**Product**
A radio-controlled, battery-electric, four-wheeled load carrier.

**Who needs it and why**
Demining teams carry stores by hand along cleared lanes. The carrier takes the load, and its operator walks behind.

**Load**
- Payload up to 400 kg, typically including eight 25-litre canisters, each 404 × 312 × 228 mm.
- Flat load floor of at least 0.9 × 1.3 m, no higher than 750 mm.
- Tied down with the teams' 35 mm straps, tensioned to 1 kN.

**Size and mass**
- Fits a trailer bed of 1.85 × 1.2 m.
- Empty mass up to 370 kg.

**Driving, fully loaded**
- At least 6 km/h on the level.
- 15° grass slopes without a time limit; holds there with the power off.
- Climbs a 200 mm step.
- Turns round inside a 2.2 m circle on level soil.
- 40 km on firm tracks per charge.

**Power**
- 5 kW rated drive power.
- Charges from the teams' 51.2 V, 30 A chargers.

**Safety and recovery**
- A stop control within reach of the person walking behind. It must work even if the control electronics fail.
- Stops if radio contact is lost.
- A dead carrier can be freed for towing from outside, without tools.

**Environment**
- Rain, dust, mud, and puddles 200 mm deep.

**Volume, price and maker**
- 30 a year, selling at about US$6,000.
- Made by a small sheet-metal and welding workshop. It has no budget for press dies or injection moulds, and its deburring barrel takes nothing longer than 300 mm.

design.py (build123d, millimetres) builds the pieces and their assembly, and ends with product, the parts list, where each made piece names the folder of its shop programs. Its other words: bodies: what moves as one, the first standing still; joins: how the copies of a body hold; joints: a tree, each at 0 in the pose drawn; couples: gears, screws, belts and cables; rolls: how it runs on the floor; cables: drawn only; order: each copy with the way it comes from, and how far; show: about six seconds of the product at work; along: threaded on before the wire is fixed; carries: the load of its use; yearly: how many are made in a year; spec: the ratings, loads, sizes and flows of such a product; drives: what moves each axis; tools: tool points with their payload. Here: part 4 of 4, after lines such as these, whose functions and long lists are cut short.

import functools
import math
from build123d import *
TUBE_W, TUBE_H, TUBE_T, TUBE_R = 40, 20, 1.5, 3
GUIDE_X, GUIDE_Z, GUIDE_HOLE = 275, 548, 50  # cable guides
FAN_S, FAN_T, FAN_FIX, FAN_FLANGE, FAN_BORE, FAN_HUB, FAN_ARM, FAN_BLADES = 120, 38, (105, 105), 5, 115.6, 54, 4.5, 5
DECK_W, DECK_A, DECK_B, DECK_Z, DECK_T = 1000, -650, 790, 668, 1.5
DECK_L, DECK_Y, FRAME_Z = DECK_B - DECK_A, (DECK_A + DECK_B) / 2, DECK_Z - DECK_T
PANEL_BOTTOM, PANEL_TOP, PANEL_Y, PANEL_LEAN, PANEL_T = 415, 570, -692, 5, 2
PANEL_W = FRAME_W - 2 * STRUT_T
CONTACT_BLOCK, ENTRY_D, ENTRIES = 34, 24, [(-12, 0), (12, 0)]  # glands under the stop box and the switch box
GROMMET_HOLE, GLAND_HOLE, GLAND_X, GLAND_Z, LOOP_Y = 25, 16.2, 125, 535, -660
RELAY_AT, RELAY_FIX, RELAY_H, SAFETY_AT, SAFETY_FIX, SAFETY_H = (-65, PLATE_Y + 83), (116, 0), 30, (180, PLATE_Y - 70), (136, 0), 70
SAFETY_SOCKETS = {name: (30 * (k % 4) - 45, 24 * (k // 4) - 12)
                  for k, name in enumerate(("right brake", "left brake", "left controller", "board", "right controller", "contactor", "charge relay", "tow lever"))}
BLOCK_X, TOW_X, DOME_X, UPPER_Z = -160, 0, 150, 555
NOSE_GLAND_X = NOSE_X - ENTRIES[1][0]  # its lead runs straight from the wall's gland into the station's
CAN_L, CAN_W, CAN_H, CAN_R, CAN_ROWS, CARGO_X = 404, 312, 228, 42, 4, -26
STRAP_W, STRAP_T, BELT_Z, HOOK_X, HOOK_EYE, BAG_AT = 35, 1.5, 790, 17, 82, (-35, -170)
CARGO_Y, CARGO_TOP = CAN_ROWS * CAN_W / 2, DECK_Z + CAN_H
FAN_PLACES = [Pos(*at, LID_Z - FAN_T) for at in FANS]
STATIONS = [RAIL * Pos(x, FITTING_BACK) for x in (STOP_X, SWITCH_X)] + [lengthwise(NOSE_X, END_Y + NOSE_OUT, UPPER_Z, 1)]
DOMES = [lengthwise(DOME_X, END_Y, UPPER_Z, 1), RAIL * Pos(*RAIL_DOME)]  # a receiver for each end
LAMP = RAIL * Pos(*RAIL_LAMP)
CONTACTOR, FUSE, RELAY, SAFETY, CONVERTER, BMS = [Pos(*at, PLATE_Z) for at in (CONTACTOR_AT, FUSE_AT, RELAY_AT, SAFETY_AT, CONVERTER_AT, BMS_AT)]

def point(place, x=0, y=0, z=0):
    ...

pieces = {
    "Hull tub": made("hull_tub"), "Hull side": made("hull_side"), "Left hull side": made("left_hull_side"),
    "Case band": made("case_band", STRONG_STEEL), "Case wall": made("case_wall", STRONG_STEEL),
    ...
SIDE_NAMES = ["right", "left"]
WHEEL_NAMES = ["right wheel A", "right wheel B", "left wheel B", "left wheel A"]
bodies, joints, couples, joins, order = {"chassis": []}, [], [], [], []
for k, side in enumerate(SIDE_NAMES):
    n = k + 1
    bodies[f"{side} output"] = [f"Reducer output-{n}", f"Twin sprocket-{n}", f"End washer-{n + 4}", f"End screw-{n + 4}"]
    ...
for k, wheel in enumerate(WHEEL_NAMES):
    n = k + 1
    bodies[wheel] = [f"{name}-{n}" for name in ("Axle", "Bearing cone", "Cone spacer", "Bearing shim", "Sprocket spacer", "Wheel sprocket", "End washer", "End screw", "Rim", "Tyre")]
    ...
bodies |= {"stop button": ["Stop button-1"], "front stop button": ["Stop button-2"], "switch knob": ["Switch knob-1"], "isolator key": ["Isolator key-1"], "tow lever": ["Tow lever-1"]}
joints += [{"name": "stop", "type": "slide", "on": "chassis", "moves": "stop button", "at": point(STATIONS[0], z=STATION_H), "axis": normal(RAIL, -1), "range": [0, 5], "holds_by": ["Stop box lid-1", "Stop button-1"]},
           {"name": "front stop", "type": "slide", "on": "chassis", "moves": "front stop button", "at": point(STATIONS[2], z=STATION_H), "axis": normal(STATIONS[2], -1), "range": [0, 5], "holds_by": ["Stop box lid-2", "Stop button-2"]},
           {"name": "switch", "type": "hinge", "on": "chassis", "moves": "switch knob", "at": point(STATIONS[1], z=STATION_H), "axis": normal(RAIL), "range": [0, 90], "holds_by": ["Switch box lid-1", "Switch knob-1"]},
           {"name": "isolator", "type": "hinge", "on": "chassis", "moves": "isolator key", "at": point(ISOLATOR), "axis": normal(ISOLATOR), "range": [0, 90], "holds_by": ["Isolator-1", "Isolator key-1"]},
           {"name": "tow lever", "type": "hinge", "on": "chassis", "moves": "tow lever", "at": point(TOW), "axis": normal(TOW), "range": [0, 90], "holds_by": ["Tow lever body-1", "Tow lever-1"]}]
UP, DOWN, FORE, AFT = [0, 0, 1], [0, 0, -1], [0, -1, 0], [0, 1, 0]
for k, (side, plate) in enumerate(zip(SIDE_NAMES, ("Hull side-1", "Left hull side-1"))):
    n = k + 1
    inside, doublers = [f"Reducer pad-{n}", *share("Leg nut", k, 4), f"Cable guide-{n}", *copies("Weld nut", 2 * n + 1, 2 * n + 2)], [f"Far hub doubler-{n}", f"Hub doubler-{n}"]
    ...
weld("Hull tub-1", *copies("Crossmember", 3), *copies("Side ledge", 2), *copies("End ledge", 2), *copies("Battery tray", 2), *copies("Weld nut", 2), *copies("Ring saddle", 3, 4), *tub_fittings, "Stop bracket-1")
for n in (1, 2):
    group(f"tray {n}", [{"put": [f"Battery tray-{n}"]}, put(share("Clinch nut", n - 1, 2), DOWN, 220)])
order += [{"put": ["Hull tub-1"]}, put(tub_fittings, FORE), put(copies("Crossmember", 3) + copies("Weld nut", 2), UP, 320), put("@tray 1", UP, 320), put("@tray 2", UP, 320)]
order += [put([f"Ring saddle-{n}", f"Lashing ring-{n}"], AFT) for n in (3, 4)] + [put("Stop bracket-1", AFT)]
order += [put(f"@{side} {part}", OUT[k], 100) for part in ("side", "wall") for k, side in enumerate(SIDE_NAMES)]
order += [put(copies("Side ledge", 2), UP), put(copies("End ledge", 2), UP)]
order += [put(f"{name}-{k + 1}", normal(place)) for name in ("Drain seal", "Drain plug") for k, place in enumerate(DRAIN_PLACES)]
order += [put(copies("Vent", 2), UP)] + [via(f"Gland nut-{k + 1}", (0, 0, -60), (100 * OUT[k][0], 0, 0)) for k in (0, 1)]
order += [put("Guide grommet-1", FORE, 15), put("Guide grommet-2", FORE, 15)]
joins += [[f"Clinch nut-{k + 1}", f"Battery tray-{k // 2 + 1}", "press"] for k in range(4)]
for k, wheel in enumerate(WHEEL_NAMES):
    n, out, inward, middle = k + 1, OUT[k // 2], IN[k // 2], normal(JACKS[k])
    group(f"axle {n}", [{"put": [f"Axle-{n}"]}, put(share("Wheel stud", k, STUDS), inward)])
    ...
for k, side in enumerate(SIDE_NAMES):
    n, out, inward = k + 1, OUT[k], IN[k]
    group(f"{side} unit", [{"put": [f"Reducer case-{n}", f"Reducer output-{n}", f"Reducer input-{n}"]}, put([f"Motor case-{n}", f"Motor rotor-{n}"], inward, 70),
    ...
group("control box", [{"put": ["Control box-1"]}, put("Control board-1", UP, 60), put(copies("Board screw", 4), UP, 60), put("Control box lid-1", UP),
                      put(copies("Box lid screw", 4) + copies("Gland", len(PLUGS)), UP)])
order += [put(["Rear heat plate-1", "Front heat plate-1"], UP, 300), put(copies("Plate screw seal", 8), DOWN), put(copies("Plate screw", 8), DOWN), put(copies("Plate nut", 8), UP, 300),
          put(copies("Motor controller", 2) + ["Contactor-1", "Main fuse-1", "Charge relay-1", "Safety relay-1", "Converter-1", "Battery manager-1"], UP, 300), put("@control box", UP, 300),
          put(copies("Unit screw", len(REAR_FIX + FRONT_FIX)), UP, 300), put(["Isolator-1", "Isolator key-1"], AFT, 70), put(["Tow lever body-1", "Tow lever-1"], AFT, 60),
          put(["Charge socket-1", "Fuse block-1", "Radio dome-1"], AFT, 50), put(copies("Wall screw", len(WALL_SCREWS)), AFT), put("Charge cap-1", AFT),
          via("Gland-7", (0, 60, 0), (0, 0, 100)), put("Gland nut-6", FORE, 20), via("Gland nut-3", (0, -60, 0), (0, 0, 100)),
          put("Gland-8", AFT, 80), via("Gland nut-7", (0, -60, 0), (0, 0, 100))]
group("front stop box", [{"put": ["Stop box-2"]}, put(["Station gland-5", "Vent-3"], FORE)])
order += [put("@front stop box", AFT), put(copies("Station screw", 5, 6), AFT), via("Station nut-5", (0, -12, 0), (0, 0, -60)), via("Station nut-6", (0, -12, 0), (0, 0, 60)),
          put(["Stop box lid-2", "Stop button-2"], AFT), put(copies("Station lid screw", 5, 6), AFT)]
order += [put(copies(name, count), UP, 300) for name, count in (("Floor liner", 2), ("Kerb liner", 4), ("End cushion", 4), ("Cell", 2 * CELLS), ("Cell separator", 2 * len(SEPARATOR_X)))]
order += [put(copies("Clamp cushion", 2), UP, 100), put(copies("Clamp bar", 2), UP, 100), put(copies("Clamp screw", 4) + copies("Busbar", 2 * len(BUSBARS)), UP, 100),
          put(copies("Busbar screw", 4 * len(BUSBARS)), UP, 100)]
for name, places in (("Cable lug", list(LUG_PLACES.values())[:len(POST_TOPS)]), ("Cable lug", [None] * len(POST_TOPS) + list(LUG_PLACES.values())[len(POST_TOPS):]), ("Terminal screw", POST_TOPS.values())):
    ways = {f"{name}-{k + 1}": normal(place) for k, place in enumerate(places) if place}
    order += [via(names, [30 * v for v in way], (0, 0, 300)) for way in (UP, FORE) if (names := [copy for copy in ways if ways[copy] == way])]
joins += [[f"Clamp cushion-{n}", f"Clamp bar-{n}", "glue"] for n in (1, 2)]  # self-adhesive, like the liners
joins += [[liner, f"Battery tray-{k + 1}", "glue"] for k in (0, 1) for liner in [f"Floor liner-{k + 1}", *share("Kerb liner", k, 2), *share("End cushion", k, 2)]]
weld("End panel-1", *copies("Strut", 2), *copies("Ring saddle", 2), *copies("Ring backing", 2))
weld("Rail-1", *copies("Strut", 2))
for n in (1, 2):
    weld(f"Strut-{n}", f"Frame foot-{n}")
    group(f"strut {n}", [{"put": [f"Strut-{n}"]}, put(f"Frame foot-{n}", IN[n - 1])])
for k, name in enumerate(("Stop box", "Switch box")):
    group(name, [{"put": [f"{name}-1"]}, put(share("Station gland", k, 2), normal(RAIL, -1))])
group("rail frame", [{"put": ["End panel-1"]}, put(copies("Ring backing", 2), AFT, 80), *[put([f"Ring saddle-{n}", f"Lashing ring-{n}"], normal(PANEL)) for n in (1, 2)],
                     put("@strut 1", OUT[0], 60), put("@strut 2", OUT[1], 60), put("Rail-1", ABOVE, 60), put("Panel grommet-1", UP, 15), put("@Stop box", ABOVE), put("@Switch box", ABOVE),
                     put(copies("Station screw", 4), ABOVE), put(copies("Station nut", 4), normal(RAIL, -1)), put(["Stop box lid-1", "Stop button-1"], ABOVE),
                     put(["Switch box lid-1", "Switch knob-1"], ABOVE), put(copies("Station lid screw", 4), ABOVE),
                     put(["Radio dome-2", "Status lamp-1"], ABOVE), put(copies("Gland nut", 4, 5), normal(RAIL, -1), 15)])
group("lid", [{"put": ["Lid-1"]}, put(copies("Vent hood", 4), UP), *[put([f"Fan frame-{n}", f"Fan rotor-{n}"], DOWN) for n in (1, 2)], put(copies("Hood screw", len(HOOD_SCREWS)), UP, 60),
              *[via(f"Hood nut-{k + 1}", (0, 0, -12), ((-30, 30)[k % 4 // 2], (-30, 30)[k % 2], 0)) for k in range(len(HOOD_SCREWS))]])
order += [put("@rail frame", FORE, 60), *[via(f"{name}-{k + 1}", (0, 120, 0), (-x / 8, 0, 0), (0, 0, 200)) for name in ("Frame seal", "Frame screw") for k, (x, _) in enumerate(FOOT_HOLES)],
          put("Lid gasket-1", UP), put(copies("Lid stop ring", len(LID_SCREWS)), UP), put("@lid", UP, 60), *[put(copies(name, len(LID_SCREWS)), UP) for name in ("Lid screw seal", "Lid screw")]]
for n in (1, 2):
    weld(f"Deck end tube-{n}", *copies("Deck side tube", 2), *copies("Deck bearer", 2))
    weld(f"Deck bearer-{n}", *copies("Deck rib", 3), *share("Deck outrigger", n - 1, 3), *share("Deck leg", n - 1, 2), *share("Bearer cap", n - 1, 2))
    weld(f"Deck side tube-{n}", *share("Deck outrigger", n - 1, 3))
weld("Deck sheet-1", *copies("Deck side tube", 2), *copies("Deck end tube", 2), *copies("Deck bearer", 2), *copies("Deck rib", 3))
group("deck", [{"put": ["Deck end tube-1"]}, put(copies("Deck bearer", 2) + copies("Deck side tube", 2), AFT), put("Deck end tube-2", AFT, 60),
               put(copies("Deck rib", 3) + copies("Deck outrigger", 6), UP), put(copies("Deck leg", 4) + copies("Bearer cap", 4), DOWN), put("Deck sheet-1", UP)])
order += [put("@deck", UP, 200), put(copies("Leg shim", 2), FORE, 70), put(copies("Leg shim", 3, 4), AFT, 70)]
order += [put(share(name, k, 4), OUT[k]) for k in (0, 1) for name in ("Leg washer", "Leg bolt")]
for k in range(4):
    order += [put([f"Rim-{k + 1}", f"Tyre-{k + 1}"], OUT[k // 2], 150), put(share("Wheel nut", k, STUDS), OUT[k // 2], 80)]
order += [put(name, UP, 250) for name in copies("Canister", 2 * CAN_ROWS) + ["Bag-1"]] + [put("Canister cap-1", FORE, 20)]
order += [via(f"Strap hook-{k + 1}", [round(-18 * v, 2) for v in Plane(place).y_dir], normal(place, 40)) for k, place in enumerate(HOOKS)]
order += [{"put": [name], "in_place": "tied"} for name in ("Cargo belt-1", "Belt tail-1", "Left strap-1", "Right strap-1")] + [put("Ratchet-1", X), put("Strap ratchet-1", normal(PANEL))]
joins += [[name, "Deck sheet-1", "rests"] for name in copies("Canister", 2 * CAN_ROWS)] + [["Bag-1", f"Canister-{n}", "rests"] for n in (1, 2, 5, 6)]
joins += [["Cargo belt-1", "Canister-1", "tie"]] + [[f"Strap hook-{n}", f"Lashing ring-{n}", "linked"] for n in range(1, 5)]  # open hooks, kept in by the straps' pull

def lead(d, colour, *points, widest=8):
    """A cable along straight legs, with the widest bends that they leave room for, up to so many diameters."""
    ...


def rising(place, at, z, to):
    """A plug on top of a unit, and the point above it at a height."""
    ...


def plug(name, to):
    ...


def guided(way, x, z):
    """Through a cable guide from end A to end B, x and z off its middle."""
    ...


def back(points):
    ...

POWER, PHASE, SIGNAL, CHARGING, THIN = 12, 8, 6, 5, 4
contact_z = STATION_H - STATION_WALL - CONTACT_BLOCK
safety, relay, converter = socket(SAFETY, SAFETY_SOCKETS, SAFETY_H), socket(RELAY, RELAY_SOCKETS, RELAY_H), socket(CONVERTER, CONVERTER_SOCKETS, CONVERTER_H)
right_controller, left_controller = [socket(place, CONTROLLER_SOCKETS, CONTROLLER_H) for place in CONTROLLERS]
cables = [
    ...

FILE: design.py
    # the fans' lead is long enough to unplug with the lid raised
    lead(THIN, "red", *converter("fans", 545), (60, 300, 585), point(FAN_PLACES[0], 0, FAN_S, 2), point(FAN_PLACES[0], 0, FAN_S / 2, 2)),
    lead(THIN, "red", *[point(FAN_PLACES[0], -x, 0, 2) for x in (FAN_S / 2, FAN_S - 20)], *[point(FAN_PLACES[1], x, 0, 2) for x in (FAN_S - 20, FAN_S / 2)]),
    lead(SIGNAL, "black", *plug("J1", GUIDE_Z + 8), *guided(1, 6, 10), *back(converter("out", 470))),
    lead(SIGNAL, "grey", *plug("J2", 500), *guided(1, 4, -7), *back(right_controller("bus", 495))),
    lead(SIGNAL, "grey", *plug("J3", 440), *back(left_controller("bus", 440))),
    lead(SIGNAL, "black", *plug("J4", 500), *guided(1, -8, -10), *back(safety("board", 470))),
    # the stop button at end B shares the board's plug on the safety relay; its lead passes between the battery and the wall
    lead(THIN, "black", *rising(SAFETY, (SAFETY_SOCKETS["board"][0] - 6, SAFETY_SOCKETS["board"][1]), SAFETY_H + 10, 420), (212, 603, 420),
         (NOSE_GLAND_X, 603, 420), (NOSE_GLAND_X, 603, UPPER_Z), point(STATIONS[2], *ENTRIES[1], contact_z), widest=5),
    lead(THIN, "black", *plug("J6", 550), *guided(1, 9, -4), (GUIDE_X + 9, 450, GUIDE_Z - 4), point(DOMES[0], z=-90), point(DOMES[0], z=-2)),
    # the rail's harness hangs in a loop over the end panel
    lead(SIGNAL, "black", *plug("J5", GLAND_Z), (GLAND_X, -480, GLAND_Z), (GLAND_X, LOOP_Y, GLAND_Z), (GLAND_X, LOOP_Y, PANEL_TOP + 24), (GLAND_X - 40, PANEL_Y, PANEL_TOP + 14),
         (-25, PANEL_Y - 4, PANEL_TOP - 38), (-165, PANEL_Y, PANEL_TOP + 6), (-210, LOOP_Y, PANEL_TOP + 6), (6 - PANEL_W / 2, LOOP_Y - 10, PANEL_TOP + 6),
         point(STATIONS[0], *ENTRIES[0], -70), point(STATIONS[0], *ENTRIES[0], contact_z)),
    lead(SIGNAL, "black", *[point(STATIONS[0], *ENTRIES[1], z) for z in (contact_z, -58)], *[point(STATIONS[1], *ENTRIES[0], z) for z in (-58, contact_z)], widest=5),
    *[lead(3, "black", *[point(STATIONS[1], ENTRIES[1][0] + x, 0, z) for z in (contact_z, low)], point(place, z=low), point(place, z=-2)) for place, x, low in ((DOMES[1], 1.5, -72), (LAMP, -1.5, -66))],
    # the doubled cord over the bag
    *[lead(6, "purple", (DECK_W / 2 + 3, y, FRAME_Z - TUBE_H), (DECK_W / 2 + 3, y, DECK_Z + 16), (CARGO_X + CAN_L + 22, y - 85, BELT_Z + 70),
           (CARGO_X + CAN_L - 16, y - 110, CARGO_TOP + 8), (70, over, CARGO_TOP + high), (-140, over, CARGO_TOP + high), (CARGO_X - CAN_L, y - 110, CARGO_TOP + 4),
           (-DECK_W / 2 - 3, y, DECK_Z + 30), (-DECK_W / 2 - 3, y, FRAME_Z - TUBE_H)) for y, over, high in ((10, -220, 171), (40, -40, 174))],
]

product = {
    "name": "Electric 4 x 4 skid-steer load carrier",
    "yearly": 30,
    "pieces": pieces,
    "bodies": bodies,
    "joins": joins,
    "joints": joints,
    "couples": couples,
    "drives": [{"joint": f"{side} drive", "by": [f"Motor case-{k + 1}", f"Motor rotor-{k + 1}"], "rated": 216, "peak": 540, "speed": 600, "brake": True} for k, side in enumerate(SIDE_NAMES)],
    "rolls": {"along": AFT, "wheels": [[wheel, f"Tyre-{k + 1}"] for k, wheel in enumerate(WHEEL_NAMES)], "driven_by": WHEEL_NAMES[0]},  # all four drive, and it steers by the sides' speeds
    "tools": [{"on": "Deck sheet-1", "at": [0, 0, DECK_Z], "payload_kg": 400}],
    "carries": [{"on": ["Deck sheet-1"], "newtons": 4000}],
    "cables": cables,
    "order": order,
    "show": [{"move": {"isolator": 90, "switch": 90}, "seconds": 0.5}, {"move": {"right drive": -540, "left drive": -540, "right fan": 1440, "left fan": 1440}, "seconds": 2.5},
             {"move": {"right drive": 0, "left drive": 0, "right fan": 2880, "left fan": 2880}, "seconds": 2.5}, {"move": {"stop": 5}, "seconds": 0.4}, {"move": {"tow lever": 90}, "seconds": 0.6}],
    "spec": {"grams": 290000, "volts": 51.2, "watts": 5000},  # the empty mass is an estimate
}
